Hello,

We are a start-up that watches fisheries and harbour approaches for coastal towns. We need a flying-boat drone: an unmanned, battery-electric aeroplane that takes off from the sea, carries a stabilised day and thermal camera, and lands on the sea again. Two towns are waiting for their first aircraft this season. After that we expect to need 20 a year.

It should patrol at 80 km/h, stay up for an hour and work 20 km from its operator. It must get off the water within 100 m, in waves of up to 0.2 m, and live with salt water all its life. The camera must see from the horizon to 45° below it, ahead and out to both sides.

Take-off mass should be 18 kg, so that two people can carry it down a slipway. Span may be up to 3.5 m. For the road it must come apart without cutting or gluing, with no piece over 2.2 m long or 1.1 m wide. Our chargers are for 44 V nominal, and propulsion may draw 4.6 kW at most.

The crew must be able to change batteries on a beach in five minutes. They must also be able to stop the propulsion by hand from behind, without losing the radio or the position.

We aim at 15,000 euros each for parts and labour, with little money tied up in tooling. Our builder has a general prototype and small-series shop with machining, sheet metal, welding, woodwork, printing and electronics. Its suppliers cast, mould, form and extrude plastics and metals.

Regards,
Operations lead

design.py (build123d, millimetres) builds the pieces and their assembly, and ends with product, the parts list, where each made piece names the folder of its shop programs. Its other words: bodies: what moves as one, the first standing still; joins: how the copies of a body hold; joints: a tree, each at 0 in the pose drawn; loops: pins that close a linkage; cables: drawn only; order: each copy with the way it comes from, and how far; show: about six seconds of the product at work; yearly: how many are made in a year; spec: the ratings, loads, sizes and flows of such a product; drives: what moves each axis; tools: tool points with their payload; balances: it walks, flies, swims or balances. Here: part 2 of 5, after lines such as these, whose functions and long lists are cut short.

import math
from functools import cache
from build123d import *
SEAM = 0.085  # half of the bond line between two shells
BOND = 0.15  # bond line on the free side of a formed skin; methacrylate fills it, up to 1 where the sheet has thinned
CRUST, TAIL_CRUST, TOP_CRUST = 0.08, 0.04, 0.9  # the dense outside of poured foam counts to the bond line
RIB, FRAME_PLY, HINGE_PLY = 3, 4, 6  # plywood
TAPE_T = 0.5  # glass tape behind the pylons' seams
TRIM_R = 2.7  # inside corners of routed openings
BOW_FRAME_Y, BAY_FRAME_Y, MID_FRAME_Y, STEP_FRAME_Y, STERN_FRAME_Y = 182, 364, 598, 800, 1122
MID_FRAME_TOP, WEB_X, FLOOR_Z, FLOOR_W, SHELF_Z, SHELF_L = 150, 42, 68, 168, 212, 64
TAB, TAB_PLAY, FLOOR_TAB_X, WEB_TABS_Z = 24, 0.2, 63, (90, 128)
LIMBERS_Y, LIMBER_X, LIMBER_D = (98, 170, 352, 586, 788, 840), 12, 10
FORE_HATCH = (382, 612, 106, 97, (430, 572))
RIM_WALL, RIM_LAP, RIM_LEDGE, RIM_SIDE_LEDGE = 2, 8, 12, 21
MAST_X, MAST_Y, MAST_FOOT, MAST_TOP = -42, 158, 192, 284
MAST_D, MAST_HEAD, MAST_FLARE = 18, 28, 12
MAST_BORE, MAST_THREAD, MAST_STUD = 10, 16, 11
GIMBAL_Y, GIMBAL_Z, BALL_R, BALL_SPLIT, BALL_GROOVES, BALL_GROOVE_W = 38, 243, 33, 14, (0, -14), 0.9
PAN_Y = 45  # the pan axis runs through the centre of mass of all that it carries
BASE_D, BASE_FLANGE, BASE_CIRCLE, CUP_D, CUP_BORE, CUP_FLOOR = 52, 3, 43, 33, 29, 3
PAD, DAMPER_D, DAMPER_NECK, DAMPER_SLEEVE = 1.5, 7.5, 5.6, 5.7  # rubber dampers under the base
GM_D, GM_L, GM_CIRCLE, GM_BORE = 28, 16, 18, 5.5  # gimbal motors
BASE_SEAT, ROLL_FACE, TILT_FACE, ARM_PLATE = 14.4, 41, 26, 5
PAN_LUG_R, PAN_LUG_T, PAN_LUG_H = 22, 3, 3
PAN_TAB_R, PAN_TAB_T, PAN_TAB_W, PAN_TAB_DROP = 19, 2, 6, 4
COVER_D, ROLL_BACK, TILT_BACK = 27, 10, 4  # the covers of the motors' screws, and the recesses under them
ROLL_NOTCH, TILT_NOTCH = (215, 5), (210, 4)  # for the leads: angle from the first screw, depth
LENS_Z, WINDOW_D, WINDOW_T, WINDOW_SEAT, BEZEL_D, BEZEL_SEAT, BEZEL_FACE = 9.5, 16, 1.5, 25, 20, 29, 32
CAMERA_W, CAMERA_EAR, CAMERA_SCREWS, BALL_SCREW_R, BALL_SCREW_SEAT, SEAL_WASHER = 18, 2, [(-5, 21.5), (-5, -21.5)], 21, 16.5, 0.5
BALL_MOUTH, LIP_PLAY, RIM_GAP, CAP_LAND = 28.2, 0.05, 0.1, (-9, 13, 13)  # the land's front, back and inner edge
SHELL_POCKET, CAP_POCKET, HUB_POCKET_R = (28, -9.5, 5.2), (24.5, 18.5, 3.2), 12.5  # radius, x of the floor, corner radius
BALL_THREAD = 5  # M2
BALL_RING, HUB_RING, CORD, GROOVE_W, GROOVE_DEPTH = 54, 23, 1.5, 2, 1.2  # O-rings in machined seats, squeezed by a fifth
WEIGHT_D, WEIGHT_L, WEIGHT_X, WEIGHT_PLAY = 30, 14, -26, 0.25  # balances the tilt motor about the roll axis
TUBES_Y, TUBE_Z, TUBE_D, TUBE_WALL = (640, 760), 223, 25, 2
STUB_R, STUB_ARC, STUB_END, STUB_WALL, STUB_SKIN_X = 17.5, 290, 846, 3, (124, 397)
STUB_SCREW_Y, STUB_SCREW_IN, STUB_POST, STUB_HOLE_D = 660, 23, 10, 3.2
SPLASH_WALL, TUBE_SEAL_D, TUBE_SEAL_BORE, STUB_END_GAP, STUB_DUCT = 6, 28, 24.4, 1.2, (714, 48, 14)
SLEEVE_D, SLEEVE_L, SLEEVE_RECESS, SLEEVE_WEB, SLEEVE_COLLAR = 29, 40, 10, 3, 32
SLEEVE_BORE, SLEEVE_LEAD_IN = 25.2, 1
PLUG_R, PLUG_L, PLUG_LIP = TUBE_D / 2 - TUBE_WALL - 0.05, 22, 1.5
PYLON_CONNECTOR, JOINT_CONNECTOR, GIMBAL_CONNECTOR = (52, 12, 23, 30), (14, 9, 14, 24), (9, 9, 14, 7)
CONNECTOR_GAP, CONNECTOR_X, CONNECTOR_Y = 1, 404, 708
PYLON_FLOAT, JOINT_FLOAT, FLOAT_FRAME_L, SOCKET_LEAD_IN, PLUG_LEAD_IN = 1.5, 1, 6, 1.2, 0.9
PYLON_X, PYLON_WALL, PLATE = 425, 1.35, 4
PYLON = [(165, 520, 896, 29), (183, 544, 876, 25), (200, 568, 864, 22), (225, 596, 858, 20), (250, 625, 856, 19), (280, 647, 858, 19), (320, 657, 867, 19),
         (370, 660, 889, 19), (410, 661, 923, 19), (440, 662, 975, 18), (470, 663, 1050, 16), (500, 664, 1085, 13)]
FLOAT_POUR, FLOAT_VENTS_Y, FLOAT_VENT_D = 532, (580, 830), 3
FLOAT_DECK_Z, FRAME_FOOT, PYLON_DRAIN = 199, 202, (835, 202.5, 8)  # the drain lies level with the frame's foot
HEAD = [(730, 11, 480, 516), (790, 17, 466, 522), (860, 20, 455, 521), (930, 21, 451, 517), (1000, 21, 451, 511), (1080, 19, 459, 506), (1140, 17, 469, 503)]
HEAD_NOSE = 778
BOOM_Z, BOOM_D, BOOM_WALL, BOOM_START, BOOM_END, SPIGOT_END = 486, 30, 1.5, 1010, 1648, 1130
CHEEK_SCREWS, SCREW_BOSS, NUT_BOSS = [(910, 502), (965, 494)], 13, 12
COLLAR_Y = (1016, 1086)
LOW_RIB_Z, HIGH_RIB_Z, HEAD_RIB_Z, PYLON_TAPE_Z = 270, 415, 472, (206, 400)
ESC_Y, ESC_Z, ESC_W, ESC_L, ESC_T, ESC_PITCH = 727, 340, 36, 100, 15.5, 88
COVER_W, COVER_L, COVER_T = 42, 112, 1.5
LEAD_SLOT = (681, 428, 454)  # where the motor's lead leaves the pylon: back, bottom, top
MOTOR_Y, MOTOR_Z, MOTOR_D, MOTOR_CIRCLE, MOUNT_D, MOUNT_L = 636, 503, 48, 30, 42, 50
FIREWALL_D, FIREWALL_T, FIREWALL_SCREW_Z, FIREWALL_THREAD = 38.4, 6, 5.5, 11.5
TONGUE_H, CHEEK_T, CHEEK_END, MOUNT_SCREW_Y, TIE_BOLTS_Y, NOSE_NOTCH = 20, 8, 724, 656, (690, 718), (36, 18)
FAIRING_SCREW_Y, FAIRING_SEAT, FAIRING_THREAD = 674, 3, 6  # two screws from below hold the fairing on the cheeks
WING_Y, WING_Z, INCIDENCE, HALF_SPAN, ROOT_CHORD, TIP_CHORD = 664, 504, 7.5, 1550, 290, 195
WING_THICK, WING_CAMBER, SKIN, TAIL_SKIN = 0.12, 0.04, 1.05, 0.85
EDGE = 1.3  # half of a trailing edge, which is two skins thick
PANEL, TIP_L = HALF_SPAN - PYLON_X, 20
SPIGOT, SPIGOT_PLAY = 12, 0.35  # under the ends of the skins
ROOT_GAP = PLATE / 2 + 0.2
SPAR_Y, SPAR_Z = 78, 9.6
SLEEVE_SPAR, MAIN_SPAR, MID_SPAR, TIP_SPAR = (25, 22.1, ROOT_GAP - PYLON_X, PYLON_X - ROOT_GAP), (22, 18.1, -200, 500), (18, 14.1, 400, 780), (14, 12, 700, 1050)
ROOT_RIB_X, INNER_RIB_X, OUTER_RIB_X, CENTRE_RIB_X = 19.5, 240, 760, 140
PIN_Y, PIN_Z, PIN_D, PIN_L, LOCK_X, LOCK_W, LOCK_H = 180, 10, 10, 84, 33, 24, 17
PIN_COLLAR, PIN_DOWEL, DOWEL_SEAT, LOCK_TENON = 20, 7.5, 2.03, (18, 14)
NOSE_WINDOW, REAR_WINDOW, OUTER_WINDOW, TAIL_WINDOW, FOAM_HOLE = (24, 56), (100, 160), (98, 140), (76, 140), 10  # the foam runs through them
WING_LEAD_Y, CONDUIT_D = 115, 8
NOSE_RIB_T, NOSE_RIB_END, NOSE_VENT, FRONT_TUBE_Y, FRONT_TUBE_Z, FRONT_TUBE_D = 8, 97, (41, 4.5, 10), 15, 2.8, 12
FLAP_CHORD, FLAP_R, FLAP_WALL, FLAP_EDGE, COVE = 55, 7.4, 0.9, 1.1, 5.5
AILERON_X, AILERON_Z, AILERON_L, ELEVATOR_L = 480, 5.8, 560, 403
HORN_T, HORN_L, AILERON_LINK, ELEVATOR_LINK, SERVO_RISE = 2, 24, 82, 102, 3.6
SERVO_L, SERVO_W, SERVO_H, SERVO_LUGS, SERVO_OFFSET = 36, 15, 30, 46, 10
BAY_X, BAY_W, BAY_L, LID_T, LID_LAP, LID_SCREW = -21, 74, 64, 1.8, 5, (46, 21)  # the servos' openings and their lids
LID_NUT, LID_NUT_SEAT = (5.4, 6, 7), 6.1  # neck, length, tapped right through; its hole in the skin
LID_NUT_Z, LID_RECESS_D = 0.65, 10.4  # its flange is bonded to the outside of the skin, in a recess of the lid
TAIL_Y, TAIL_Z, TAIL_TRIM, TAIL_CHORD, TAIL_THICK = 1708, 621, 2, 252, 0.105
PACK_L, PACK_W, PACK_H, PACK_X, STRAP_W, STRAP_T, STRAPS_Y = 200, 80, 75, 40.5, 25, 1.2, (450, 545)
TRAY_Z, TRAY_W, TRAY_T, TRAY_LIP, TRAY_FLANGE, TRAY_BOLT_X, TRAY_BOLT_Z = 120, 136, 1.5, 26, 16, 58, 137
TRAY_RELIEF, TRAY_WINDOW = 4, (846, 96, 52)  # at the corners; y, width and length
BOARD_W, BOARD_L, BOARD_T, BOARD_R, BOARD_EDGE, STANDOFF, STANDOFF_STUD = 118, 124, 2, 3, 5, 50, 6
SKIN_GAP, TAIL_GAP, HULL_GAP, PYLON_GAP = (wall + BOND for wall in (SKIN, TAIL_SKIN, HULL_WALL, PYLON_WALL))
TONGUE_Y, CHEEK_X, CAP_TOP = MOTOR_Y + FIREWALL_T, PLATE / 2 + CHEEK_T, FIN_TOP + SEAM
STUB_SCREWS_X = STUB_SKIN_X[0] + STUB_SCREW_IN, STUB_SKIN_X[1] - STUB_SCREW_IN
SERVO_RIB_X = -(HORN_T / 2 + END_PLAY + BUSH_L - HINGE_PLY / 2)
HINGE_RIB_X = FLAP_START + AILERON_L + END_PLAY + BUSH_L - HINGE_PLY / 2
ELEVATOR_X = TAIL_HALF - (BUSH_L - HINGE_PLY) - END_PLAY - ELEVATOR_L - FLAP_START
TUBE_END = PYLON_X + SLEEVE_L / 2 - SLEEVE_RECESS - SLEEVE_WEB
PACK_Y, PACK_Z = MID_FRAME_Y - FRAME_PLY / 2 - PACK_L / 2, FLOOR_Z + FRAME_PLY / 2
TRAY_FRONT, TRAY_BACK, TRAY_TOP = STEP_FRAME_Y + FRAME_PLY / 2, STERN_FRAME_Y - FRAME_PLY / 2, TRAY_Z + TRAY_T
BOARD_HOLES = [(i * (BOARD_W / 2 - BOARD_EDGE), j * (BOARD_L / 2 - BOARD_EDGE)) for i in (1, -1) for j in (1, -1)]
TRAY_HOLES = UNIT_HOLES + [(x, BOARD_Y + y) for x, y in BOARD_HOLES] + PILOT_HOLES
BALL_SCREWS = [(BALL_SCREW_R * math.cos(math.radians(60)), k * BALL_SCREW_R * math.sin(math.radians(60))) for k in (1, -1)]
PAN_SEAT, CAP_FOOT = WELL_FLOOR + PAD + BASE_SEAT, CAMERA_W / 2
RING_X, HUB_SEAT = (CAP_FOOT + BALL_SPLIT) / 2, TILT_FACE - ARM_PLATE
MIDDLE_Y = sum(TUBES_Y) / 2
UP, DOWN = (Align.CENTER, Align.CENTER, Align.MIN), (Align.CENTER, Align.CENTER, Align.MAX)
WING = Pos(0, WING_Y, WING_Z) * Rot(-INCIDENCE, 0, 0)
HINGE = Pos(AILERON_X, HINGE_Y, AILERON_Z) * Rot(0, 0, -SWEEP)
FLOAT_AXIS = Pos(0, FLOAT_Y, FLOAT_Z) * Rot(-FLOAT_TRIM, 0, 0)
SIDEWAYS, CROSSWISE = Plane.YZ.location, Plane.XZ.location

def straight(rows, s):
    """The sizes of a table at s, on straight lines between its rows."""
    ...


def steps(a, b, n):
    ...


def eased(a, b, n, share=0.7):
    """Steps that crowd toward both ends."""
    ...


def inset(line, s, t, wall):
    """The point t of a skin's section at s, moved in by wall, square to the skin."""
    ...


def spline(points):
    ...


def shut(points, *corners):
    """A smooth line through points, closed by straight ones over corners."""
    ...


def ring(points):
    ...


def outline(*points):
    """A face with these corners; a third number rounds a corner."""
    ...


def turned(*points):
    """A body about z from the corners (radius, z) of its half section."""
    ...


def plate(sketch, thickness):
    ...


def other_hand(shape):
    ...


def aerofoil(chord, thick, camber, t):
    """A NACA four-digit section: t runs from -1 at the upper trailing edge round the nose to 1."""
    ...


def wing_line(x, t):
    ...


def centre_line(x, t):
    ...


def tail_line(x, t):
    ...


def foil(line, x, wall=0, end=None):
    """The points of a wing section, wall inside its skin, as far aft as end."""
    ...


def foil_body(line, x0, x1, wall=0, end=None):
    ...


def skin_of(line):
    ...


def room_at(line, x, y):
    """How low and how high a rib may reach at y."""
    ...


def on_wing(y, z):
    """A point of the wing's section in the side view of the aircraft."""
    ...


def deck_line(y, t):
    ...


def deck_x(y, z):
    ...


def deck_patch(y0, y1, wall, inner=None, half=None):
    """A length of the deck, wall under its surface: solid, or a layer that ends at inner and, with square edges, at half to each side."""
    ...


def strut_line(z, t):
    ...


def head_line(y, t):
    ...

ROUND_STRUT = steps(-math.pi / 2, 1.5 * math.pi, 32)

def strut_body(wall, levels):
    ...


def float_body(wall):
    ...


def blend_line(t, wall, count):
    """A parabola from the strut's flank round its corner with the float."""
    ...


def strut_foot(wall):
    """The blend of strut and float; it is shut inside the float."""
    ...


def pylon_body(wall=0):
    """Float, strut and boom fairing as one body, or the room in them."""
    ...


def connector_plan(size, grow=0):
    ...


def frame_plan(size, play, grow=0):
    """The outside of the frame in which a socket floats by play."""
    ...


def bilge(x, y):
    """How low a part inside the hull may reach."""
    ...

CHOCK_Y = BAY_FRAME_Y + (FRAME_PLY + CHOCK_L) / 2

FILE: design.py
def make_tube_web():
    """Carries both cross tubes down to the planing bottom."""
    front, back, x = MID_FRAME_Y + FRAME_PLY / 2, STEP_FRAME_Y - FRAME_PLY / 2, WEB_X + FRAME_PLY / 2
    shoulder = FORE_HATCH[1] + RIM_LAP + 2

    def crown(y):
        return straight([inset(deck_line, y, t, HULL_GAP) for t in steps(math.pi / 2, 0.8, 60)], x)[0]

    with BuildSketch() as sketch:
        with BuildLine():
            Spline(*[(y, bilge(x, y)) for y in steps(front, back, 4)])
            Line((back, bilge(x, back)), (back, crown(back)))
            Spline(*[(y, crown(y)) for y in steps(back, shoulder, 4)])
            Polyline((shoulder, crown(shoulder)), (shoulder, TUBE_Z - 22), (front, MID_FRAME_TOP), (front, bilge(x, front)))
        make_face()
        with Locations(*[(y, z) for y in (front, back) for z in WEB_TABS_Z]):
            Rectangle(2 * FRAME_PLY, TAB)
        with Locations(*[(y, TUBE_Z) for y in TUBES_Y]):
            Circle(TUBE_D / 2 + 0.15, mode=Mode.SUBTRACT)
        with Locations((MIDDLE_Y, SHELF_Z)):
            Rectangle(TAB + TAB_PLAY, FRAME_PLY + TAB_PLAY, mode=Mode.SUBTRACT)
        with Locations((MIDDLE_Y, 118)):
            RectangleRounded(110, 120, 30, mode=Mode.SUBTRACT)
        with Locations(*[(y, bilge(x, y)) for y in LIMBERS_Y if front < y < back]):
            Circle(LIMBER_D / 2, mode=Mode.SUBTRACT)
    return plate(sketch.sketch, FRAME_PLY)


def make_antenna_shelf():
    with BuildSketch() as sketch:
        Rectangle(2 * WEB_X - FRAME_PLY, SHELF_L)
        Rectangle(2 * WEB_X + FRAME_PLY, TAB)
    return plate(sketch.sketch, FRAME_PLY)


def make_battery_floor():
    front, back = BAY_FRAME_Y + FRAME_PLY / 2, MID_FRAME_Y - FRAME_PLY / 2
    with BuildSketch() as sketch:
        with Locations((0, (front + back) / 2)):
            Rectangle(FLOOR_W, back - front)
            with GridLocations(2 * FLOOR_TAB_X, 0, 2, 1):
                Rectangle(TAB, back - front + 2 * FRAME_PLY)
        with Locations(*[(side * FLOOR_W / 2, y) for side in (1, -1) for y in STRAPS_Y]):
            Rectangle(2 * (FLOOR_W / 2 - PACK_X - PACK_W / 2), STRAP_W + 2, mode=Mode.SUBTRACT)
        with Locations(*[(side * PACK_X, CHOCK_Y) for side in (1, -1)]):
            Rectangle(FRAME_PLY + TAB_PLAY, TAB / 2 + TAB_PLAY, mode=Mode.SUBTRACT)
        with Locations(*[(side * PACK_X, PACK_Y) for side in (1, -1)]):
            RectangleRounded(50, 50, 12, mode=Mode.SUBTRACT)
    return plate(sketch.sketch, FRAME_PLY)


def make_avionics_tray():
    """A pan with a flange on all four sides, and also the units' heat plate. Its origin lies under the middle of its floor."""
    half, r = (TRAY_BACK - TRAY_FRONT) / 2, TRAY_T

    def channel(reach, height):
        return outline((-reach, height), (-reach, 0, r + TRAY_T), (reach, 0, r + TRAY_T), (reach, height), (reach - TRAY_T, height),
                       (reach - TRAY_T, TRAY_T, r), (TRAY_T - reach, TRAY_T, r), (TRAY_T - reach, height))

    with BuildPart() as part:
        extrude(Plane.YZ * channel(half, TRAY_LIP), TRAY_W / 2 - TRAY_RELIEF, both=True)
        extrude(Plane.XZ * channel(TRAY_W / 2, TRAY_FLANGE), half - TRAY_RELIEF, both=True)
        with Locations(*[(x, y - TRAY_FRONT - half, TRAY_T) for x, y in TRAY_HOLES]):
            Hole(2.1, TRAY_T)
        with BuildSketch():
            with Locations((0, TRAY_WINDOW[0] - TRAY_FRONT - half)):
                RectangleRounded(*TRAY_WINDOW[1:], 12)
        extrude(amount=TRAY_T, mode=Mode.SUBTRACT)
        with BuildSketch(Plane.XZ):
            with Locations((TRAY_BOLT_X, TRAY_BOLT_Z - TRAY_Z), (-TRAY_BOLT_X, TRAY_BOLT_Z - TRAY_Z)):
                Circle(2.25)
        extrude(amount=half, both=True, mode=Mode.SUBTRACT)
    return part.part


def make_power_board():
    with BuildPart() as part:
        with BuildSketch():
            RectangleRounded(BOARD_W, BOARD_L, BOARD_R)
            with Locations(*BOARD_HOLES):
                Circle(1.6, mode=Mode.SUBTRACT)
        extrude(amount=BOARD_T)
    return part.part


def make_mast():
    """Hollow for the sensor's lead; the sensor screws onto its M16 x 1.5 stud."""
    r, head, stud, top = MAST_D / 2, MAST_HEAD / 2, MAST_THREAD / 2, MAST_TOP - MAST_FOOT
    with BuildPart() as part:
        add(turned((0, 0), (r - 0.5, 0), (r, 0.5), (r, top - MAST_FLARE), (head, top - 3), (head, top), (stud - 1.2, top), (stud - 1.2, top + 3),
                   (stud, top + 3), (stud, top + MAST_STUD - 1), (stud - 1, top + MAST_STUD), (0, top + MAST_STUD)))
        Hole(MAST_BORE / 2)
    return part.part


def make_mast_step():
    reach = BOW_FRAME_Y - FRAME_PLY / 2 - MAST_Y
    with BuildPart() as part:
        with BuildSketch(Plane.XY.offset(-3)):
            Circle(MAST_D / 2 + 3)
            Rectangle(MAST_D + 6, reach, align=(Align.CENTER, Align.MIN))
        extrude(amount=19)
        Cylinder(MAST_D / 2 + 0.15, 16, align=UP, mode=Mode.SUBTRACT)
        chamfer(part.faces().sort_by(Axis.Z)[-1].inner_wires()[0].edges(), 0.8)
        Hole(MAST_BORE / 2)
    return part.part


def make_tube_plug():
    r = PLUG_R
    with BuildPart() as part:
        add(turned((0, 0), (TUBE_D / 2 - 1, 0), (TUBE_D / 2 - 0.2, -0.8), (TUBE_D / 2 - 0.2, -PLUG_LIP), (r, -PLUG_LIP), (r, 0.5 - PLUG_L), (r - 0.5, -PLUG_L), (0, -PLUG_L)))
        Hole(3)
    return part.part


STUB_HOLES = [(x - sum(STUB_SKIN_X) / 2, STUB_SCREW_Y, STUB_R) for x in STUB_SCREWS_X]


def stub_section(wall=0):
    front, turn, r, edge = TUBES_Y[0], TUBES_Y[1] - 10, STUB_R - wall, wall / 2 or EDGE
    back = turn + math.sqrt((STUB_ARC - wall) ** 2 - (STUB_ARC - STUB_R + edge) ** 2)
    with BuildSketch() as sketch:
        with BuildLine():
            ThreePointArc((front, r), (front - r, 0), (front, -r))
            for k in (1, -1):
                Line((front, k * r), (turn, k * r))
                TangentArc((turn, k * r), (back, k * edge), tangent=(1, 0))
            Line((back, edge), (back, -edge))
        make_face()
    return sketch.sketch


def make_stub_skin():
    """Fairs the cross tubes, and covers the leads between them."""
    with BuildPart() as part:
        extrude(Plane.YZ * (stub_section() - stub_section(SKIN)), (STUB_SKIN_X[1] - STUB_SKIN_X[0]) / 2 - SEAM, both=True)
        split(bisect_by=Plane.XY.offset(SEAM))
        with Locations(*STUB_HOLES):
            Hole(STUB_HOLE_D / 2)
    return part.part


def make_stub_foam():
    """Cast on waxed cores, so that it leaves the tubes and the leads free."""
    with BuildSketch(Plane.YZ) as sketch:
        add(stub_section(SKIN_GAP))
        with Locations(*[(y, 0) for y in TUBES_Y]):
            Circle(TUBE_SEAL_D / 2, mode=Mode.SUBTRACT)
        with Locations((STUB_DUCT[0], 0)):
            SlotOverall(*STUB_DUCT[1:], mode=Mode.SUBTRACT)
    return plate(sketch.sketch, STUB_SCREWS_X[1] - STUB_SCREWS_X[0] - STUB_POST)


def stub_collar(x, length, sockets):
    """One end of a stub wing: a spigot for the skins that end at x, a post for their screws, and sockets for the tubes."""
    inward = -math.copysign(1, length)
    with BuildPart() as part:
        for wall, amount in ((0, length), (SKIN_GAP, inward * SPIGOT)):
            with BuildSketch(Plane((x, 0, TUBE_Z), (0, 1, 0), (1, 0, 0))):
                add(stub_section(wall))
                add(stub_section(STUB_WALL), mode=Mode.SUBTRACT)
                if sockets:
                    with Locations(*[(y, 0) for y in TUBES_Y]):
                        Circle(TUBE_D / 2 + 2.6)
                        Circle(TUBE_D / 2 + 0.15, mode=Mode.SUBTRACT)
            extrude(amount=amount)
        with BuildSketch(Plane((x + inward * SPIGOT / 2, STUB_SCREW_Y, TUBE_Z), (0, 1, 0), (1, 0, 0))):
            Rectangle(STUB_POST, 2 * (STUB_R - SKIN_GAP))
        extrude(amount=inward * (STUB_SCREW_IN + STUB_POST / 2 - SPIGOT / 2))
        with Locations(*[Plane((x + inward * STUB_SCREW_IN, STUB_SCREW_Y, TUBE_Z + k * STUB_R), z_dir=(0, 0, k)) for k in (1, -1)]):
            Hole(1.2, 11)
    return part.part


def root_trim(side):
    """Squares off the upper (1) or lower (-1) wall of a stub wing where it would run out to a feather on the deck."""
    spots = [(TUBES_Y[0] - STUB_R * math.cos(a), STUB_R * math.sin(a), -math.cos(a), math.sin(a)) for a in steps(0, math.pi / 2, 6)]
    spots += [(y, STUB_R - STUB_ARC + math.sqrt(STUB_ARC ** 2 - max(y - TUBES_Y[1] + 10, 0) ** 2), 0, 1) for y in steps(TUBES_Y[0] + 36, STUB_END + 1, 9)]
    sections = []
    for y, half, ny, nz in spots:
        land, depth = 1.3 * (side > 0), STUB_WALL + 1 if ny else min(STUB_WALL + 1, half + 0.5)
        x = deck_x(y - land * ny, TUBE_Z + side * (half - land * nz)) + 0.5
        sections.append(Wire.make_polygon([(u, y + v * ny, TUBE_Z + side * (half + v * nz)) for u, v in ((40, 2), (x, 2), (x, -depth), (40, -depth))]))
    return Solid.make_loft(sections, ruled=True)


@cache
def make_port_stub_root():
    with BuildPart() as part:
        add(stub_collar(STUB_SKIN_X[0], -70, sockets=True))
        with BuildSketch(Plane((STUB_SKIN_X[0] - 4, 0, TUBE_Z), (0, 1, 0), (1, 0, 0))):
            add(stub_section(STUB_WALL))
        extrude(amount=-70, mode=Mode.SUBTRACT)
        add([root_trim(1), root_trim(-1)], mode=Mode.SUBTRACT)
        add(deck_patch(TUBES_Y[0] - 40, STUB_END + 20, -BOND), mode=Mode.SUBTRACT)
    return part.part


@cache
def make_root_fillet():
    """The sealant that fills the groove between a stub wing and the deck."""
    with BuildPart() as part:
        with BuildSketch(Plane((STUB_SKIN_X[0] - 4, 0, TUBE_Z), (0, 1, 0), (1, 0, 0))):
            add(stub_section())
            add(stub_section(STUB_WALL), mode=Mode.SUBTRACT)
        extrude(amount=-66)
        add(root_trim(1).fuse(root_trim(-1)), mode=Mode.INTERSECT)
        add(deck_patch(TUBES_Y[0] - 40, STUB_END + 20, 0), mode=Mode.SUBTRACT)
    return part.part


@cache
def make_port_stub_end():
    """Its splash wall keeps water that enters the pylon out of the hull, and holds the pylon's socket."""
    with BuildPart() as part:
        add(stub_collar(STUB_SKIN_X[1], PYLON_X - STUB_SKIN_X[1], sockets=False))
        with BuildSketch(Plane((STUB_SKIN_X[1] - SPIGOT, 0, TUBE_Z), (0, 1, 0), (1, 0, 0))):
            add(stub_section(STUB_WALL - 1))
            with Locations(*[(y, 0) for y in TUBES_Y]):
                Circle(TUBE_SEAL_D / 2, mode=Mode.SUBTRACT)
            with Locations((CONNECTOR_Y, 0)):
                add(frame_plan(PYLON_CONNECTOR, PYLON_FLOAT, BOND), mode=Mode.SUBTRACT)
        extrude(amount=SPLASH_WALL)
        with BuildSketch(Plane.YZ.offset(PYLON_X - SLEEVE_L / 2 - 2)):
            with Locations(*[(y, TUBE_Z) for y in TUBES_Y]):
                Circle(SLEEVE_D / 2 + 1.2)
        extrude(amount=SLEEVE_L, mode=Mode.SUBTRACT)
        add(Pos(PYLON_X, 0, 0) * strut_body(-STUB_END_GAP, steps(TUBE_Z - 24, TUBE_Z + 24, 4)), mode=Mode.SUBTRACT)
    return part.part


def make_starboard_stub_root():
    return other_hand(make_port_stub_root())


def make_starboard_stub_end():
    return other_hand(make_port_stub_end())


# ---------------------------------------------------------------- gimbal, about the middle of its ball

def motor_holes(plane, depth, heads=0):
    """Three M2 holes and the lead's way into plane, with a recess for the heads."""
    with BuildPart() as holes:
        with Locations(plane):
            Cylinder(GM_BORE / 2 + 0.5, depth, align=DOWN)
            with PolarLocations(GM_CIRCLE / 2, 3):
                Cylinder(1.2, depth, align=DOWN)
            if heads:
                Cylinder(GM_CIRCLE / 2 + 3, heads, align=UP)
    return holes.part


def make_gimbal_base():
    rim, root = BASE_SEAT + GM_L - 1, CUP_BORE / 2 + 1
    with BuildPart() as part:
        Cylinder(BASE_D / 2, BASE_FLANGE, align=UP)
        Cylinder(CUP_D / 2 + 1, rim, align=UP)
        with Locations((0, 0, BASE_FLANGE + 5)):
            with PolarLocations(CUP_D / 2 + 1.6, 16):
                Cylinder(1.5, BASE_SEAT + GM_L, align=UP, mode=Mode.SUBTRACT)
        lug = outline((-root, rim), (-PAN_LUG_R, rim), (-PAN_LUG_R, rim - PAN_LUG_H), (-root, rim - PAN_LUG_H - (PAN_LUG_R - root)))
        extrude(Plane.YZ * lug, PAN_LUG_T / 2, both=True)
        with Locations((0, 0, BASE_SEAT)):
            Cylinder(CUP_BORE / 2, GM_L, align=UP, mode=Mode.SUBTRACT)
        with Locations(*[Pos(0, 0, BASE_SEAT + 1) * Rot(0, 0, turn) * SIDEWAYS for turn in (0, 90)]):
            Cylinder(1.25, BASE_D, mode=Mode.SUBTRACT)  # the cup's drains
        add(motor_holes(Plane((0, 0, BASE_SEAT - CUP_FLOOR), (1, 0, 0), (0, 0, -1)), CUP_FLOOR, BASE_SEAT), mode=Mode.SUBTRACT)
        with Locations((0, 0, BASE_FLANGE)):
            with PolarLocations(BASE_CIRCLE / 2, 4, 45):
                Hole(DAMPER_NECK / 2, BASE_FLANGE)
    return part.part


# Each motor's stator face, with z toward its rotor
PAN_MOTOR = Plane((0, PAN_Y - GIMBAL_Y, PAN_SEAT - GIMBAL_Z), (1, 0, 0), (0, 0, 1))
ROLL_MOTOR = Plane((0, ROLL_FACE + GM_L, 0), (0, 0, 1), (0, -1, 0))
TILT_MOTOR = Plane((TILT_FACE + GM_L, 0, 0), (0, -1, 0), (-1, 0, 0))


def behind(motor):
    """Where the heads of a stator's screws bear."""
    return Plane(motor.origin - motor.z_dir * CUP_FLOOR, motor.x_dir, -motor.z_dir)


def motor_cup(motor, back):
    with BuildPart() as part:
        with Locations(motor.offset(-CUP_FLOOR - back)):
            Cylinder(CUP_D / 2, back + CUP_FLOOR + GM_L - 2, align=UP)
        fillet(part.edges().filter_by(GeomType.CIRCLE).sort_by(Axis(motor.origin, motor.z_dir))[0], 2)
    return part.part


def motor_pocket(motor, back, turn, depth):
    """The motor's room, the recess for its screws, and a notch that takes its lead out under the cover."""
    with BuildPart() as part:
        with Locations(motor):
            Cylinder(CUP_BORE / 2, GM_L, align=UP)
        add(motor_holes(behind(motor), CUP_FLOOR, back + 1))
        with Locations(behind(motor).offset(back - depth).location * Rot(0, 0, turn)):
            Box(CUP_D / 2 + 1, 2, depth + 1, align=(Align.MIN, Align.CENTER, Align.MIN))
    return part.part


def cover_place(motor, back):
    return behind(motor).offset(back).location


def make_pan_arm():
    foot = PAN_MOTOR.offset(GM_L)
    _, y, z = foot.origin
    with BuildPart() as part:
        with Locations(foot):
            Cylinder(CUP_D / 2, ARM_PLATE, align=UP)
        extrude(Plane.YZ * outline((y + 8, z), (35, z, 14), (64, -12), (46, -12), (46, -19), (30, z + 13, 6), (y + 12, z + 10), (y + 12, z + ARM_PLATE),
                                   (y + 8, z + ARM_PLATE)), 8, both=True)
        with Locations((0, y + PAN_TAB_R, z - PAN_TAB_DROP)):
            Box(PAN_TAB_T, PAN_TAB_W, PAN_TAB_DROP + ARM_PLATE, align=(Align.CENTER, Align.MIN, Align.MIN))
        add(motor_cup(ROLL_MOTOR, ROLL_BACK))
        add(motor_pocket(ROLL_MOTOR, ROLL_BACK, *ROLL_NOTCH), mode=Mode.SUBTRACT)
        add(motor_holes(foot.offset(ARM_PLATE), ARM_PLATE), mode=Mode.SUBTRACT)
    return part.part


def make_roll_arm():
    hub = ROLL_MOTOR.offset(GM_L)
    inside = ROLL_FACE - ARM_PLATE
    with BuildPart() as part:
        with Locations(hub):
            Cylinder(GM_D / 2, ARM_PLATE, align=UP)
        extrude(outline((10, inside), (inside, inside, 20), (inside, 12), (inside + 8, 12), (inside + 8, ROLL_FACE, 22), (10, ROLL_FACE)), 9, both=True)
        add(motor_cup(TILT_MOTOR, TILT_BACK))
        add(motor_pocket(TILT_MOTOR, TILT_BACK, *TILT_NOTCH), mode=Mode.SUBTRACT)
        add(motor_holes(hub.offset(ARM_PLATE), ARM_PLATE), mode=Mode.SUBTRACT)
    return part.part


def about_tilt_axis(*points):
    """A body about x from the corners (radius, x) of its half section."""
    return SIDEWAYS * turned(*points)


def rounded_at(sketch, radius, corner):
    """Rounds the corners that a pocket has on its circle."""
    return fillet([v for v in sketch.vertices() if math.hypot(v.X, v.Y) > radius - 0.01 and abs(v.Y) > 1], corner)


def cap_pocket():
    """Along the tilt axis. It leaves a land above and one below, for the camera and the screws."""
    (radius, _, corner), (front, back, edge) = CAP_POCKET, CAP_LAND
    with BuildSketch() as sketch:
        Circle(radius)
        add([outline((front, k * edge, 2), (back, k * edge, 2), (2 * back, k * (edge + radius)), (front, k * (edge + radius))) for k in (1, -1)], mode=Mode.SUBTRACT)
        rounded_at(sketch, radius, corner)
    return sketch.sketch


def shell_pocket():
    """Along the tilt axis: flat behind the windows, and with a boss for each screw."""
    radius, _, corner = SHELL_POCKET
    with BuildSketch() as sketch:
        Circle(radius)
        with Locations((2 - WINDOW_SEAT, 0)):
            Rectangle(radius, 2 * radius, align=(Align.MAX, Align.CENTER), mode=Mode.SUBTRACT)
        for y, z in BALL_SCREWS:
            SlotCenterPoint((2 * y, 2 * z), (y, z), 7, mode=Mode.SUBTRACT)
        rounded_at(sketch, radius, corner)
    return sketch.sketch


def ball_radius(x):
    return math.sqrt(BALL_R ** 2 - x ** 2)


def make_ball_cap():
    """It carries the camera. One O-ring on its lip seals it in the shell, and one in its face on the tilt motor."""
    lip, rim, crown = BALL_MOUTH - LIP_PLAY, ball_radius(BALL_SPLIT), ball_radius(TILT_FACE)
    with BuildPart() as part:
        with BuildSketch():
            with BuildLine():
                RadiusArc((BALL_SPLIT, rim), (TILT_FACE, crown), BALL_R)
                Polyline((TILT_FACE, crown), (TILT_FACE, 0), (CAP_FOOT, 0), (CAP_FOOT, lip - 0.4), (CAP_FOOT + 0.4, lip), (BALL_SPLIT, lip), (BALL_SPLIT, rim))
            make_face()
            with Locations((RING_X, BALL_MOUTH)):
                Rectangle(GROOVE_W, 2 * GROOVE_DEPTH, mode=Mode.SUBTRACT)
            with Locations((TILT_FACE, (HUB_RING + CORD) / 2)):
                Rectangle(2 * GROOVE_DEPTH, GROOVE_W, mode=Mode.SUBTRACT)
        revolve(axis=Axis.X)
        extrude(Plane.YZ * cap_pocket(), CAP_POCKET[1], dir=(1, 0, 0), mode=Mode.SUBTRACT)
        with Locations(Plane.YZ):
            Cylinder(HUB_POCKET_R, HUB_SEAT, align=UP, mode=Mode.SUBTRACT)
        with Locations(*[Plane((CAP_FOOT, y, z), z_dir=(-1, 0, 0)) for y, z in CAMERA_SCREWS]):
            add(tapped_hole(2, 0.4, BALL_THREAD), mode=Mode.SUBTRACT)
        with Locations(*[Plane((TILT_FACE, y, z), z_dir=(1, 0, 0)) for y, z in BALL_SCREWS]):
            CounterBoreHole(1.2, 2.7, TILT_FACE - BALL_SCREW_SEAT)
        add(motor_holes(TILT_MOTOR.offset(GM_L + ARM_PLATE), ARM_PLATE), mode=Mode.SUBTRACT)
    return part.part


def window_place(k, y):
    """Of the upper (1) or lower (-1) window, y ahead of the ball's middle."""
    return Pos(0, -y, k * LENS_Z) * CROSSWISE


def make_ball_shell():
    """Its only openings are the mouth and the two windows. Its far end is left thick, and bored for the weight that balances the tilt motor."""
    rim = BALL_SPLIT - RIM_GAP
    with BuildPart() as part:
        Sphere(BALL_R, rotation=(0, 90, 0))
        split(bisect_by=Plane.YZ.offset(rim), keep=Keep.BOTTOM)
        for x in BALL_GROOVES:
            with Locations(Plane.YZ.offset(x)):
                add(make_ring(2 * BALL_R + 2, 2 * ball_radius(x) - 0.8, -BALL_GROOVE_W / 2, BALL_GROOVE_W / 2), mode=Mode.SUBTRACT)
        add(about_tilt_axis((0, WEIGHT_X), ((WEIGHT_D + WEIGHT_PLAY) / 2, WEIGHT_X), ((WEIGHT_D + WEIGHT_PLAY) / 2, CAP_FOOT), (BALL_MOUTH, CAP_FOOT),
                            (BALL_MOUTH, rim - 1), (BALL_MOUTH + 0.4, rim), (0, rim)), mode=Mode.SUBTRACT)
        extrude(Plane.YZ.offset(SHELL_POCKET[1]) * shell_pocket(), BALL_R, dir=(1, 0, 0), mode=Mode.SUBTRACT)
        with Locations(window_place(1, WINDOW_SEAT), window_place(-1, WINDOW_SEAT)):
            Cylinder(WINDOW_D / 2 + 0.1, 10, align=UP, mode=Mode.SUBTRACT)
            Cylinder(WINDOW_D / 2 - 1.5, 4, align=DOWN, mode=Mode.SUBTRACT)
        with Locations(window_place(1, BEZEL_SEAT)):
            Cylinder(BEZEL_D / 2 + 0.05, 10, align=UP, mode=Mode.SUBTRACT)
        with Locations(*[Plane((CAP_FOOT, y, z), z_dir=(1, 0, 0)) for y, z in BALL_SCREWS]):
            add(tapped_hole(2, 0.4, BALL_THREAD), mode=Mode.SUBTRACT)
    return part.part


BEZEL_HEAD, BEZEL_SPIGOT, BEZEL_BORE = BEZEL_FACE - BEZEL_SEAT, BEZEL_SEAT - WINDOW_SEAT - WINDOW_T - 0.1, WINDOW_D - 2


def make_bezel():
    """Shades the upper window; its spigot is bonded in over the glass."""
    r, spigot, bore = BEZEL_D / 2, WINDOW_D / 2, BEZEL_BORE / 2
    return turned((bore, -BEZEL_SPIGOT), (spigot - 0.3, -BEZEL_SPIGOT), (spigot, 0.3 - BEZEL_SPIGOT), (spigot, 0), (r, 0), (r, BEZEL_HEAD - 0.5), (r - 0.5, BEZEL_HEAD), (bore, BEZEL_HEAD))


def make_balance_weight():
    with BuildPart() as part:
        Cylinder(WEIGHT_D / 2, WEIGHT_L, align=UP)
    return part.part

# ---------------------------------------------------------------- pylons, about their middle plane

def wing_saddle():
    """What the wing and the motor mount take out of a pylon shell, from the side."""
    def edge(t):
        y, z = wing_line(0, t)
        return on_wing(y, z - math.copysign(0.6 + (TRIM_R - EDGE - 0.5) * t ** 12, t))
    back, floor = MOTOR_Y + MOUNT_L + 1, MOTOR_Z - MOUNT_D / 2 - 0.6
    lower = [edge(t) for t in steps(math.sqrt((back - WING_Y + 1.5) / ROOT_CHORD), 1, 14)]
    upper = [edge(t) for t in steps(-1, -math.sqrt((HEAD_NOSE - WING_Y) / ROOT_CHORD), 10)]
    x = lower[0][0]
    with BuildSketch() as sketch:
        with BuildLine():
            Spline(*lower)
            ThreePointArc(lower[-1], on_wing(ROOT_CHORD + TRIM_R + 0.1, 0), upper[0])
            Spline(*upper)
            Polyline(upper[-1], (upper[-1][0], 540), (MOTOR_Y, 540), (MOTOR_Y, floor), (x - TRIM_R, floor))
            RadiusArc((x - TRIM_R, floor), (x, floor + TRIM_R), -TRIM_R)
            Line((x, floor + TRIM_R), lower[0])
        make_face()
    return sketch.sketch


def pylon_openings(side, inner):
    """The routed openings of a shell, from the side."""
    def disc(y, z, d):
        return Face(Wire.make_circle(d / 2, Plane((y, z, 0))))

    def window(y, z, w, h, r):
        return outline(*[(y + i * w / 2, z + j * h / 2, r) for i, j in ((-1, -1), (1, -1), (1, 1), (-1, 1))])

    openings = {"front sleeve": disc(TUBES_Y[0], TUBE_Z, SLEEVE_D + 0.4), "rear sleeve": disc(TUBES_Y[1], TUBE_Z, SLEEVE_D + 0.4)}
    if side > 0:
        openings["boom screw"] = disc(*CHEEK_SCREWS[0], 10)
    if inner:
        back, low, high = LEAD_SLOT
        openings["loom"] = window(CONNECTOR_Y, TUBE_Z, PYLON_CONNECTOR[0] + 6, PYLON_CONNECTOR[1] + 6, 5)
        openings["drain"] = disc(*PYLON_DRAIN)
        openings["pour hole"] = disc(*tuple((FLOAT_AXIS * Pos(0, FLOAT_POUR, 0)).position)[1:], FOAM_HOLE)
        openings["cooling plate"] = window(ESC_Y, ESC_Z, COVER_W + 0.6, COVER_L + 0.6, 5.3)
        openings["motor lead"] = window(back - 18, (low + high) / 2, 36, high - low, 5)
    return {**openings, "wing saddle": wing_saddle()}


@cache
def pylon_half():
    with BuildPart() as part:
        add(pylon_body())
        add(pylon_body(PYLON_WALL), mode=Mode.SUBTRACT)
        split(bisect_by=Plane.YZ.offset(SEAM))
        split(bisect_by=Plane.XZ.offset(-HEAD[-1][0]))
    return part.part


def pylon_shell(side, inner):
    with BuildPart() as part:
        add(pylon_half())
        extrude([Plane.YZ.offset(-1) * face for opening in pylon_openings(side, inner).values() for face in opening.faces()], 50, dir=(1, 0, 0), mode=Mode.SUBTRACT)
    return part.part if side > 0 else other_hand(part.part)


def make_port_outer_shell():
    return pylon_shell(1, False)


def make_port_inner_shell():
    return pylon_shell(-1, True)


def make_starboard_inner_shell():
    return pylon_shell(1, True)


def make_starboard_outer_shell():
    return pylon_shell(-1, False)


SPIGOT_R = BOOM_D / 2 - BOOM_WALL - 0.15
SPIGOT_H = 13  # half the height of the frame's spigot, whose corners clear the boom's bore by 0.35
# Holes drilled after cutting: y, z, thread; and the seat of the drag pin's dowel
FRAME_THREADS = [(ESC_Y, ESC_Z + ESC_PITCH / 2, 3), (ESC_Y, ESC_Z - ESC_PITCH / 2, 3)]
FRAME_DOWEL = on_wing(PIN_Y + PIN_DOWEL, PIN_Z)


@cache
def frame_outline():
    """Joins cross tubes, motor, wing and boom in the pylon's middle plane."""
    tongue = MOTOR_Z - TONGUE_H / 2, MOTOR_Z + TONGUE_H / 2
    with BuildSketch() as sketch:
        add(Face(shut([on_wing(y, z) for y, z in foil(centre_line, 0, 0.2, ROOT_CHORD - 20)])))
        add(outline((618, FRAME_FOOT, 8), (800, FRAME_FOOT, 20), (848, 260, 30), (856, 320, 60), (878, 372, 60), (912, 414, 60), (975, 452, 40), (BOOM_START - 10, BOOM_Z - SPIGOT_H),
                    (SPIGOT_END, BOOM_Z - SPIGOT_H, 4), (SPIGOT_END, BOOM_Z + SPIGOT_H, 4), (BOOM_START, BOOM_Z + SPIGOT_H), (BOOM_START, BOOM_Z + BOOM_D / 2 + 2),
                    (895, 511, 10), (860, 490), (705, 505), (MOTOR_Y + MOUNT_L, tongue[1]), (TONGUE_Y, tongue[1], 1), (TONGUE_Y, tongue[0], 1), (670, tongue[0], 8), (667, 320, 60),
                    (654, 272, 40), (618, 236, 10)))
    return sketch.sketch


@cache
def frame_blank():
    with BuildSketch() as sketch:
        add(frame_outline())
        with Locations(*[(y, TUBE_Z) for y in TUBES_Y]):
            Circle(SLEEVE_D / 2 + 0.1, mode=Mode.SUBTRACT)
        with Locations(on_wing(SPAR_Y, SPAR_Z)):
            Circle(MAIN_SPAR[0] / 2 + 0.15, mode=Mode.SUBTRACT)
        with Locations(on_wing(PIN_Y, PIN_Z)):
            Circle(PIN_D / 2 + 0.1, mode=Mode.SUBTRACT)
        with Locations(*CHEEK_SCREWS, *[(y, MOTOR_Z) for y in (MOUNT_SCREW_Y, *TIE_BOLTS_Y)]):
            Circle(2.25, mode=Mode.SUBTRACT)
        with Locations((CONNECTOR_Y, TUBE_Z)):
            add(connector_plan(PYLON_CONNECTOR, BOND), mode=Mode.SUBTRACT)
        with Locations(on_wing(WING_LEAD_Y, SPAR_Z)):
            add(frame_plan(JOINT_CONNECTOR, JOINT_FLOAT, BOND), rotation=-INCIDENCE, mode=Mode.SUBTRACT)
        for window in (((672, 240), (740, 240), (740, 262), (672, 262)), ((762, 256), (826, 256), (838, 330), (762, 330)),
                       ((762, 346), (846, 346), (876, 400), (762, 400)), ((688, 428), (770, 428), (770, 460), (688, 460)),
                       ((786, 428), (896, 428), (936, 454), (786, 470))):
            add(outline(*[(y, z, 5) for y, z in window]), mode=Mode.SUBTRACT)
    return sketch.sketch


def make_pylon_frame():
    with BuildPart() as part:
        extrude(frame_blank(), PLATE / 2, both=True)
        for y, z, d in [*FRAME_THREADS, (*FRAME_DOWEL, DOWEL_SEAT)]:
            with Locations((y, z)):
                Hole(d / 2)
    return part.part


def make_pylon_sleeve():
    """Takes a cross tube's end from -z; the bolt sits in the recess at +z."""
    r, bore, end = SLEEVE_D / 2, SLEEVE_BORE / 2, SLEEVE_L / 2
    with BuildPart() as part:
        add(turned((0, -end), (r - 0.5, -end), (r, 0.5 - end), (r, PLATE / 2), (SLEEVE_COLLAR / 2, PLATE / 2), (SLEEVE_COLLAR / 2, PLATE / 2 + 2), (r, PLATE / 2 + 2),
                   (r, end - 0.5), (r - 0.5, end), (0, end)))
        add(turned((0, -end), (bore + 0.6, -end), (bore, SLEEVE_LEAD_IN - end), (bore, TUBE_END - PYLON_X), (0, TUBE_END - PYLON_X)), mode=Mode.SUBTRACT)
        with Locations((0, 0, end)):
            CounterBoreHole(3.3, bore, SLEEVE_RECESS)
    return part.part


def pylon_rib(z, front, back):
    """Half a rib between frame and shell: x is across the pylon."""
    faces = [[inset(strut_line, z + k * RIB / 2, t, PYLON_GAP)[::-1] for t in steps(0.3, math.pi - 0.3, 80)] for k in (1, -1)]
    return Face(shut([(min(straight(face, y)[0] for face in faces), y) for y in steps(front, back, 12)], (PLATE / 2, back), (PLATE / 2, front)))


def make_low_pylon_rib():
    with BuildSketch() as sketch:
        add(pylon_rib(LOW_RIB_Z, 660, 836))
        with Locations((0, MIDDLE_Y + 16)):
            RectangleRounded(24, 44, 3, mode=Mode.SUBTRACT)
    return plate(sketch.sketch, RIB)


def make_high_pylon_rib():
    return plate(pylon_rib(HIGH_RIB_Z, 730, 895), RIB)


def make_head_pylon_rib():
    """Braces the frame on the shells, close under the motor's cheeks."""
    return plate(pylon_rib(HEAD_RIB_Z, 676, 760), RIB)


def make_pylon_tape(angle, spread):
    """Behind the leading (0) or trailing (pi) seam of the strut."""
    def section(z):
        near, far = ([(*inset(strut_line, z, angle + t, wall), z) for t in steps(-spread, spread, 6)] for wall in (PYLON_GAP, PYLON_GAP + TAPE_T))
        return Wire([spline(near), Edge.make_line(near[-1], far[-1]), spline(far[::-1]), Edge.make_line(far[0], near[0])])
    with BuildPart() as part:
        add(Solid.make_loft([section(z) for z in eased(*PYLON_TAPE_Z, 24)]))
    return part.part


def make_float_foam():
    """Its crust is thickest where it ends, in the pylon's foot."""
    top = PYLON_GAP + TOP_CRUST
    with BuildPart() as foot:
        add(strut_foot(top))
        split(bisect_by=Plane.XY.offset(FLOAT_DECK_Z - RIB), keep=Keep.BOTTOM)
    with BuildPart() as part:
        add(float_body(PYLON_GAP + CRUST))
        split(bisect_by=Plane.XY.offset(PYLON[0][0] + 5), keep=Keep.BOTTOM)
        add([float_body(top), foot.part])
    return part.part


def make_pour_plug():
    """Filler that shuts a float's pour hole, sanded flush; it lies on +x of the float's axis."""
    with BuildPart() as part:
        with Locations(Plane.YZ * Pos(FLOAT_POUR, 0)):
            Cylinder(FOAM_HOLE / 2, 30, align=UP)
        add(FLOAT_AXIS.inverse() * float_body(0), mode=Mode.INTERSECT)
        add(FLOAT_AXIS.inverse() * float_body(PYLON_WALL), mode=Mode.SUBTRACT)
    return part.part


def make_float_deck():
    """Shuts the float off from the pylon above it, which drains through its inner shell. The foam stops its own vents."""
    edge = [straight([(p.Z, p.X, p.Y) for p in blend_line(t, PYLON_GAP, 40)[20::-1]], FLOAT_DECK_Z) for t in ROUND_STRUT]
    with BuildSketch() as sketch:
        add(Face(ring(edge)))
        with Locations(*[(0, y) for y in FLOAT_VENTS_Y]):
            Circle(FLOAT_VENT_D / 2, mode=Mode.SUBTRACT)
    return plate(sketch.sketch, RIB)


def make_boom_collar():
    """Bonds the boom to both shells, so that side loads on the fin pass the frame's thin neck by."""
    with BuildPart() as part:
        add(Solid.make_loft([ring([(x, y, z) for x, z in (inset(head_line, y, t, PYLON_GAP) for t in steps(-math.pi, math.pi, 16))]) for y in steps(*COLLAR_Y, 4)]))
        with Locations(Plane((0, COLLAR_Y[0], BOOM_Z), z_dir=(0, -1, 0))):
            CounterSinkHole(BOOM_D / 2 + 0.15, BOOM_D / 2 + 0.65, COLLAR_Y[1] - COLLAR_Y[0] + 1, 90)
    return part.part


def boom_cheek(hole, boss):
    """Half of the spigot that the boom is bonded onto; z is out from the frame."""
    r, base = SPIGOT_R + 0.05, PLATE / 2
    with BuildPart() as part:
        with Locations(Plane((BOOM_START - 12, BOOM_Z, 0), z_dir=(1, 0, 0))):
            Cylinder(r, SPIGOT_END - BOOM_START + 12, align=UP)
        chamfer(part.edges().filter_by(GeomType.CIRCLE).sort_by(Axis.X)[-1], 1)
        with Locations((BOOM_START, BOOM_Z, 0)):
            Box(300, 2 * SPIGOT_H - 1, 2 * SPIGOT_H - 1, mode=Mode.INTERSECT)
        extrude(outline((902, 495, 5), (BOOM_START - 6, 483), (BOOM_START - 6, 496), (902, 510, 5)), 6)
        with Locations(*CHEEK_SCREWS):
            Cylinder(5.5, boss, align=UP)
            Hole(hole / 2)
        with Locations(((BOOM_START + SPIGOT_END) / 2, BOOM_Z, 7.5)):
            Box(SPIGOT_END - BOOM_START + 30, 5, 10, align=UP, mode=Mode.SUBTRACT)
        split(bisect_by=Plane.XY.offset(base))
    return part.part


def make_screw_cheek():
    return boom_cheek(4.5, SCREW_BOSS)


def make_nut_cheek():
    with BuildPart() as part:
        mirror(boom_cheek(5, NUT_BOSS), Plane.XY)
    return part.part


def make_cooling_plate():
    with BuildSketch() as sketch:
        RectangleRounded(COVER_W, COVER_L, 5)
        with GridLocations(0, ESC_PITCH, 1, 2):
            Circle(1.7, mode=Mode.SUBTRACT)
    return plate(sketch.sketch, COVER_T)


FIREWALL_SCREWS = [(i * (PLATE + CHEEK_T) / 2, j * FIREWALL_SCREW_Z) for i in (1, -1) for j in (1, -1)]
COUNTERSINK = 9.2


def make_firewall():
    """About its middle plane; the motor stands on +z."""
    with BuildPart() as part:
        Cylinder(FIREWALL_D / 2, FIREWALL_T)
        with PolarLocations(MOTOR_CIRCLE / 2, 4):
            Hole(2.25)
        with Locations(*[(x, y, FIREWALL_T / 2) for x, y in FIREWALL_SCREWS]):
            CounterSinkHole(2.25, COUNTERSINK / 2, counter_sink_angle=90)
    return part.part


def mount_cheek_blank():
    return outline((TONGUE_Y, -TONGUE_H / 2), (CHEEK_END, -TONGUE_H / 2, 5), (CHEEK_END, TONGUE_H / 2, 5), (TONGUE_Y, TONGUE_H / 2))


def tapped_hole(d, pitch, depth):
    """A blind thread along -z, and the drilled hole under it."""
    core, tip = (d - pitch) / 2, -depth - 2
    return turned((0, 0), (d / 2, 0), (d / 2, -depth), (core, -depth), (core, tip), (0, tip - 0.6 * core))


def mount_cheek(hole):
    with BuildPart() as part:
        extrude(mount_cheek_blank(), CHEEK_T / 2, both=True)
        with Locations((MOUNT_SCREW_Y, 0)):
            Hole(hole / 2)
        with Locations(*[(y, 0) for y in TIE_BOLTS_Y]):
            Hole(2.25)
        with Locations(*[Plane((TONGUE_Y, k * FIREWALL_SCREW_Z, 0), z_dir=(-1, 0, 0)) for k in (1, -1)]):
            add(tapped_hole(4, 0.7, FIREWALL_THREAD), mode=Mode.SUBTRACT)
        with Locations(Plane((FAIRING_SCREW_Y, -TONGUE_H / 2, 0), z_dir=(0, -1, 0))):
            add(tapped_hole(3, 0.5, FAIRING_THREAD), mode=Mode.SUBTRACT)
    return part.part


def make_outer_mount_cheek():
    return mount_cheek(4.5)


def make_inner_mount_cheek():
    """Tapped M4 for the screw that clamps the frame ahead of the wing."""
    return mount_cheek(4)


def make_motor_mount():
    """Fairs firewall and cheeks into the wing's leading edge, and carries no load. It slides off aft, and lays the motor's screws bare."""
    back, seat = MOTOR_Y + MOUNT_L, Plane((0, FAIRING_SCREW_Y, MOTOR_Z - TONGUE_H / 2 - FAIRING_SEAT), (1, 0, 0), (0, 0, -1))
    with BuildPart() as part:
        with Locations(Plane((0, MOTOR_Y, MOTOR_Z), (1, 0, 0), (0, 1, 0))):
            Cylinder(MOUNT_D / 2, MOUNT_L, align=UP)
            Cylinder(FIREWALL_D / 2 + BOND, FIREWALL_T, align=UP, mode=Mode.SUBTRACT)
            with Locations((0, -BOND)):
                Box(2 * (CHEEK_X + BOND), TONGUE_H + 2 * BOND, MOUNT_L, align=UP, mode=Mode.SUBTRACT)
        with BuildSketch(Plane((0, TONGUE_Y, MOTOR_Z), (1, 0, 0), (0, 1, 0))):
            for turn in (0, 90):
                SlotCenterToCenter(MOTOR_CIRCLE, 7.8, rotation=turn)
        extrude(amount=5, mode=Mode.SUBTRACT)
        with Locations(*[(k * (13 + MOUNT_D / 2), WING_Y + 11, MOTOR_Z) for k in (1, -1)]):
            Box(MOUNT_D, MOUNT_L, MOUNT_D, align=(Align.CENTER, Align.MIN, Align.MIN), mode=Mode.SUBTRACT)
        extrude(Plane.YZ * outline((WING_Y - 2, MOTOR_Z + MOUNT_D / 2 + 0.3), (back + 1, MOTOR_Z + MOUNT_D / 2 - 3), (back + 1, 530), (WING_Y - 2, 530)), MOUNT_D, both=True, mode=Mode.SUBTRACT)
        extrude(Plane.YZ * Face(shut([on_wing(y, z) for y, z in foil(centre_line, 0, -0.4, 60)])), MOUNT_D, both=True, mode=Mode.SUBTRACT)
        extrude(Plane.YZ * outline((661, MOTOR_Z), (661, 475), (back + 1, 475), (back + 1, MOTOR_Z)), PLATE / 2 + 0.3, both=True, mode=Mode.SUBTRACT)
        with Locations(Plane((0, MOUNT_SCREW_Y, MOTOR_Z), z_dir=(1, 0, 0))):
            Hole(4.1)
        with BuildSketch(seat):
            SlotCenterToCenter(PLATE + CHEEK_T, 6.5)
        extrude(amount=MOUNT_D / 2, mode=Mode.SUBTRACT)
        with Locations(seat):
            with GridLocations(PLATE + CHEEK_T, 0, 2, 1):
                Hole(1.7, FAIRING_SEAT + 1)
    return part.part


def make_drag_pin():
    """A dowel through its collar clocks the two tapped holes square to the wing."""
    r, end, collar = PIN_D / 2, PIN_L / 2, PIN_COLLAR / 2
    with BuildPart() as part:
        add(turned((0, -end), (r - 1, -end), (r, 1 - end), (r, PLATE / 2), (collar, PLATE / 2), (collar, PLATE / 2 + 2), (r, PLATE / 2 + 2), (r, end - 1), (r - 1, end), (0, end)))
        with Locations(*[Plane((0, 0, k * LOCK_X), z_dir=(0, 1, 0)) for k in (1, -1)]):
            Hole(2)
        with Locations((PIN_DOWEL, 0)):
            Hole(DOWEL_SEAT / 2)
    return part.part


# ---------------------------------------------------------------- wing and tail, about their leading edges

def skin(line, x0, x1, upper, openings=(), end=None):
    with BuildPart() as part:
        add(foil_body(line, x0, x1))
        add(foil_body(line, x0 - 1, x1 + 1, skin_of(line)), mode=Mode.SUBTRACT)
        split(bisect_by=Plane.XY.offset(SEAM if upper else -SEAM), keep=Keep.TOP if upper else Keep.BOTTOM)
        if end:
            split(bisect_by=Plane.XZ.offset(-end))
        if openings:
            extrude([face for opening in openings.values() for face in opening.faces()], 40, dir=(0, 0, 1), both=True, mode=Mode.SUBTRACT)
    return part.part


def lock_opening(x):
    return Face(Wire.make_circle(4.5, Plane((x, PIN_Y, 0))))


def arm_slot(link):
    with BuildSketch() as sketch:
        with Locations((0, -link)):
            SlotOverall(28, 6, rotation=90)
    return sketch.sketch


TAIL_HINGE = TAIL_CHORD - FLAP_CHORD
# The middles of the servos' openings in the lower skins
WING_BAY = tuple((HINGE * Pos(BAY_X, SERVO_OFFSET - AILERON_LINK)).position)[:2]
TAIL_BAY = ELEVATOR_X + BAY_X, TAIL_HINGE + SERVO_OFFSET - ELEVATOR_LINK


def bay_plan(bay, ends=0, sides=0):
    with BuildSketch() as sketch:
        with Locations(bay):
            RectangleRounded(BAY_W + 2 * ends, BAY_L + 2 * sides, 6)
    return sketch.sketch


def lid_screws(line, bay):
    """Four places on the underside of a skin, with z square to it and outward."""
    def under(x, y):
        return Vector(x, *line(x, math.sqrt(y / line(x, 1)[0])))
    spots = [(bay[0] + i * LID_SCREW[0], bay[1] + j * LID_SCREW[1]) for i in (1, -1) for j in (1, -1)]
    return [Plane(under(x, y), z_dir=(under(x, y + 1) - under(x, y - 1)).cross(under(x + 1, y) - under(x - 1, y))).location for x, y in spots]


def servo_lid(line, bay, slot):
    with BuildPart() as part:
        add(foil_body(line, bay[0] - BAY_W, bay[0] + BAY_W, -LID_T))
        add(foil_body(line, bay[0] - BAY_W - 1, bay[0] + BAY_W + 1), mode=Mode.SUBTRACT)
        extrude(bay_plan(bay, LID_SCREW[0] + 7 - BAY_W / 2, LID_LAP) - slot, -30, mode=Mode.INTERSECT)
        with Locations(*lid_screws(line, bay)):
            Cylinder(1.7, 6, mode=Mode.SUBTRACT)
            Cylinder(LID_RECESS_D / 2, 2 * LID_NUT_Z, mode=Mode.SUBTRACT)
    return part.part


@cache
def make_port_servo_lid():
    return servo_lid(wing_line, WING_BAY, Pos(0, 0, -AILERON_Z) * HINGE * Pos(0, -2) * arm_slot(AILERON_LINK))


def make_starboard_servo_lid():
    return other_hand(make_port_servo_lid())


def make_tail_servo_lid():
    return servo_lid(tail_line, TAIL_BAY, Pos(ELEVATOR_X, TAIL_HINGE) * arm_slot(ELEVATOR_LINK))


def nose_notch(x, upper):
    """Where the cheeks of the motor at x pass the leading edge."""
    half, back = CHEEK_X + 1, NOSE_NOTCH[upper]
    return outline((x - half, -10), (x + half, -10), (x + half, back, TRIM_R), (x - half, back, TRIM_R))


def centre_openings(upper):
    notches = {"port motor": nose_notch(PYLON_X, upper), "starboard motor": nose_notch(-PYLON_X, upper)}
    return {"port lock screw": lock_opening(PYLON_X - LOCK_X), "starboard lock screw": lock_opening(LOCK_X - PYLON_X), **notches} if upper else notches


def panel_openings(upper):
    flat = Pos(0, 0, -AILERON_Z) * HINGE
    start, end = SERVO_RIB_X + HINGE_PLY / 2 + 0.2, HINGE_RIB_X - HINGE_PLY / 2 - 0.2
    aileron = flat * outline((start, -COVE, TRIM_R), (end, -COVE, TRIM_R), (end, FLAP_CHORD + 10), (start, FLAP_CHORD + 10))
    if upper:
        return {"lock screw": lock_opening(LOCK_X), "motor": nose_notch(0, upper), "aileron": aileron}
    lead = outline((-10, WING_LEAD_Y - 8), (11.5, WING_LEAD_Y - 8, 4), (11.5, WING_LEAD_Y + 8, 4), (-10, WING_LEAD_Y + 8))
    return {"servo lead": lead, "servo": bay_plan(WING_BAY), "motor": nose_notch(0, upper), "aileron": aileron}


def make_centre_upper_skin():
    return skin(centre_line, *SLEEVE_SPAR[2:], True, centre_openings(True))


def make_centre_lower_skin():
    return skin(centre_line, *SLEEVE_SPAR[2:], False, centre_openings(False))


@cache
def make_port_upper_skin():
    return skin(wing_line, ROOT_GAP, PANEL - TIP_L, True, panel_openings(True))


@cache
def make_port_lower_skin():
    with BuildPart() as part:
        add(skin(wing_line, ROOT_GAP, PANEL - TIP_L, False, panel_openings(False)))
        with Locations(*lid_screws(wing_line, WING_BAY)):
            Cylinder(LID_NUT_SEAT / 2, 6, mode=Mode.SUBTRACT)
    return part.part


def make_starboard_upper_skin():
    return other_hand(make_port_upper_skin())


def make_starboard_lower_skin():
    return other_hand(make_port_lower_skin())


@cache
def make_port_wing_tip():
    root = PANEL - TIP_L + 2 * SEAM
    chord = wing_line(root, 1)[0]

    def section(angle):
        full, front = math.cos(angle), 7 * (1 - math.cos(angle))
        points = [aerofoil(chord - 1.4 * front, WING_THICK * full, WING_CAMBER, t) for t in steps(-1, 1, 32)]
        return shut([(root + (PANEL - root) * math.sin(angle) / math.sin(1.3), front + y, z) for y, z in points])

    with BuildPart() as part:
        add(Solid.make_loft([section(a) for a in steps(0, 1.3, 5)]))
        add(foil_body(wing_line, root - SPIGOT, root, SKIN + SPIGOT_PLAY, 0.85 * chord))
        with Locations(Plane((root - SPIGOT, 0.36 * chord, 7.3), (0, 1, 0), (1, 0, 0))):
            with GridLocations(16, 0, 6, 1):
                Hole(5.5, SPIGOT + 6)
    return part.part


def make_starboard_wing_tip():
    return other_hand(make_port_wing_tip())


def rib_windows(line, x, *windows):
    with BuildSketch() as sketch:
        for front, back in windows:
            lows, highs = zip(*[room_at(line, x, y) for y in (front + 4, back - 4)])
            with Locations(((front + back) / 2, (max(lows) + min(highs)) / 2)):
                SlotOverall(back - front, round(min(highs) - max(lows) - 8))
    return sketch.sketch


def wing_rib(line, x, end, spar, windows, lock=False):
    with BuildSketch() as sketch:
        add(Face(shut(foil(line, x + RIB / 2, skin_of(line) + BOND, end))))
        with Locations(spar[:2]):
            Circle(spar[2] / 2 + 0.1, mode=Mode.SUBTRACT)
        add(windows, mode=Mode.SUBTRACT)
        if lock:
            with Locations((PIN_Y, PIN_Z)):
                Rectangle(*(size + TAB_PLAY for size in LOCK_TENON), mode=Mode.SUBTRACT)
    return plate(sketch.sketch, RIB)


def centre_windows():
    return rib_windows(centre_line, 0, NOSE_WINDOW, REAR_WINDOW)


# Where the motor's tie bolts enter a nose rib
TIE_HOLES = [tuple((WING.inverse() * Pos(0, y, MOTOR_Z)).position)[1:] for y in TIE_BOLTS_Y]


def nose_rib_blank():
    with BuildSketch() as sketch:
        add(Face(shut(foil(centre_line, 0, SKIN_GAP, NOSE_RIB_END))))
        for y, z, d in ((SPAR_Y, SPAR_Z, SLEEVE_SPAR[0] + 0.2), NOSE_VENT):
            with Locations((y, z)):
                Circle(d / 2, mode=Mode.SUBTRACT)
    return sketch.sketch


def make_nose_rib():
    """Tapped M4 for the tie bolts; the foam's air leaves between them."""
    with BuildPart() as part:
        extrude(nose_rib_blank(), NOSE_RIB_T / 2, both=True)
        with Locations((FRONT_TUBE_Y, FRONT_TUBE_Z)):
            Hole(FRONT_TUBE_D / 2 + 0.1)
        with Locations(*TIE_HOLES):
            Hole(2)
    return part.part


def inner_windows():
    return rib_windows(wing_line, INNER_RIB_X, NOSE_WINDOW, REAR_WINDOW)


def outer_windows():
    return rib_windows(wing_line, OUTER_RIB_X, NOSE_WINDOW, OUTER_WINDOW)


def nose_hole(hinge_y):
    """The foam's way through a servo rib, about the hinge."""
    return Face(Wire.make_circle(FOAM_HOLE / 2, Plane((NOSE_WINDOW[0] + FOAM_HOLE - hinge_y, 0, 0))))


def make_centre_rib():
    """Its nose window is widened for the tips of the tie bolts."""
    with BuildSketch() as openings:
        add(centre_windows())
        with Locations(*TIE_HOLES):
            Circle(2.6)
        with Locations((FRONT_TUBE_Y, FRONT_TUBE_Z)):
            Circle(FRONT_TUBE_D / 2 + 0.1)
    return wing_rib(centre_line, 0, 255, (SPAR_Y, SPAR_Z, SLEEVE_SPAR[0]), openings.sketch, lock=True)
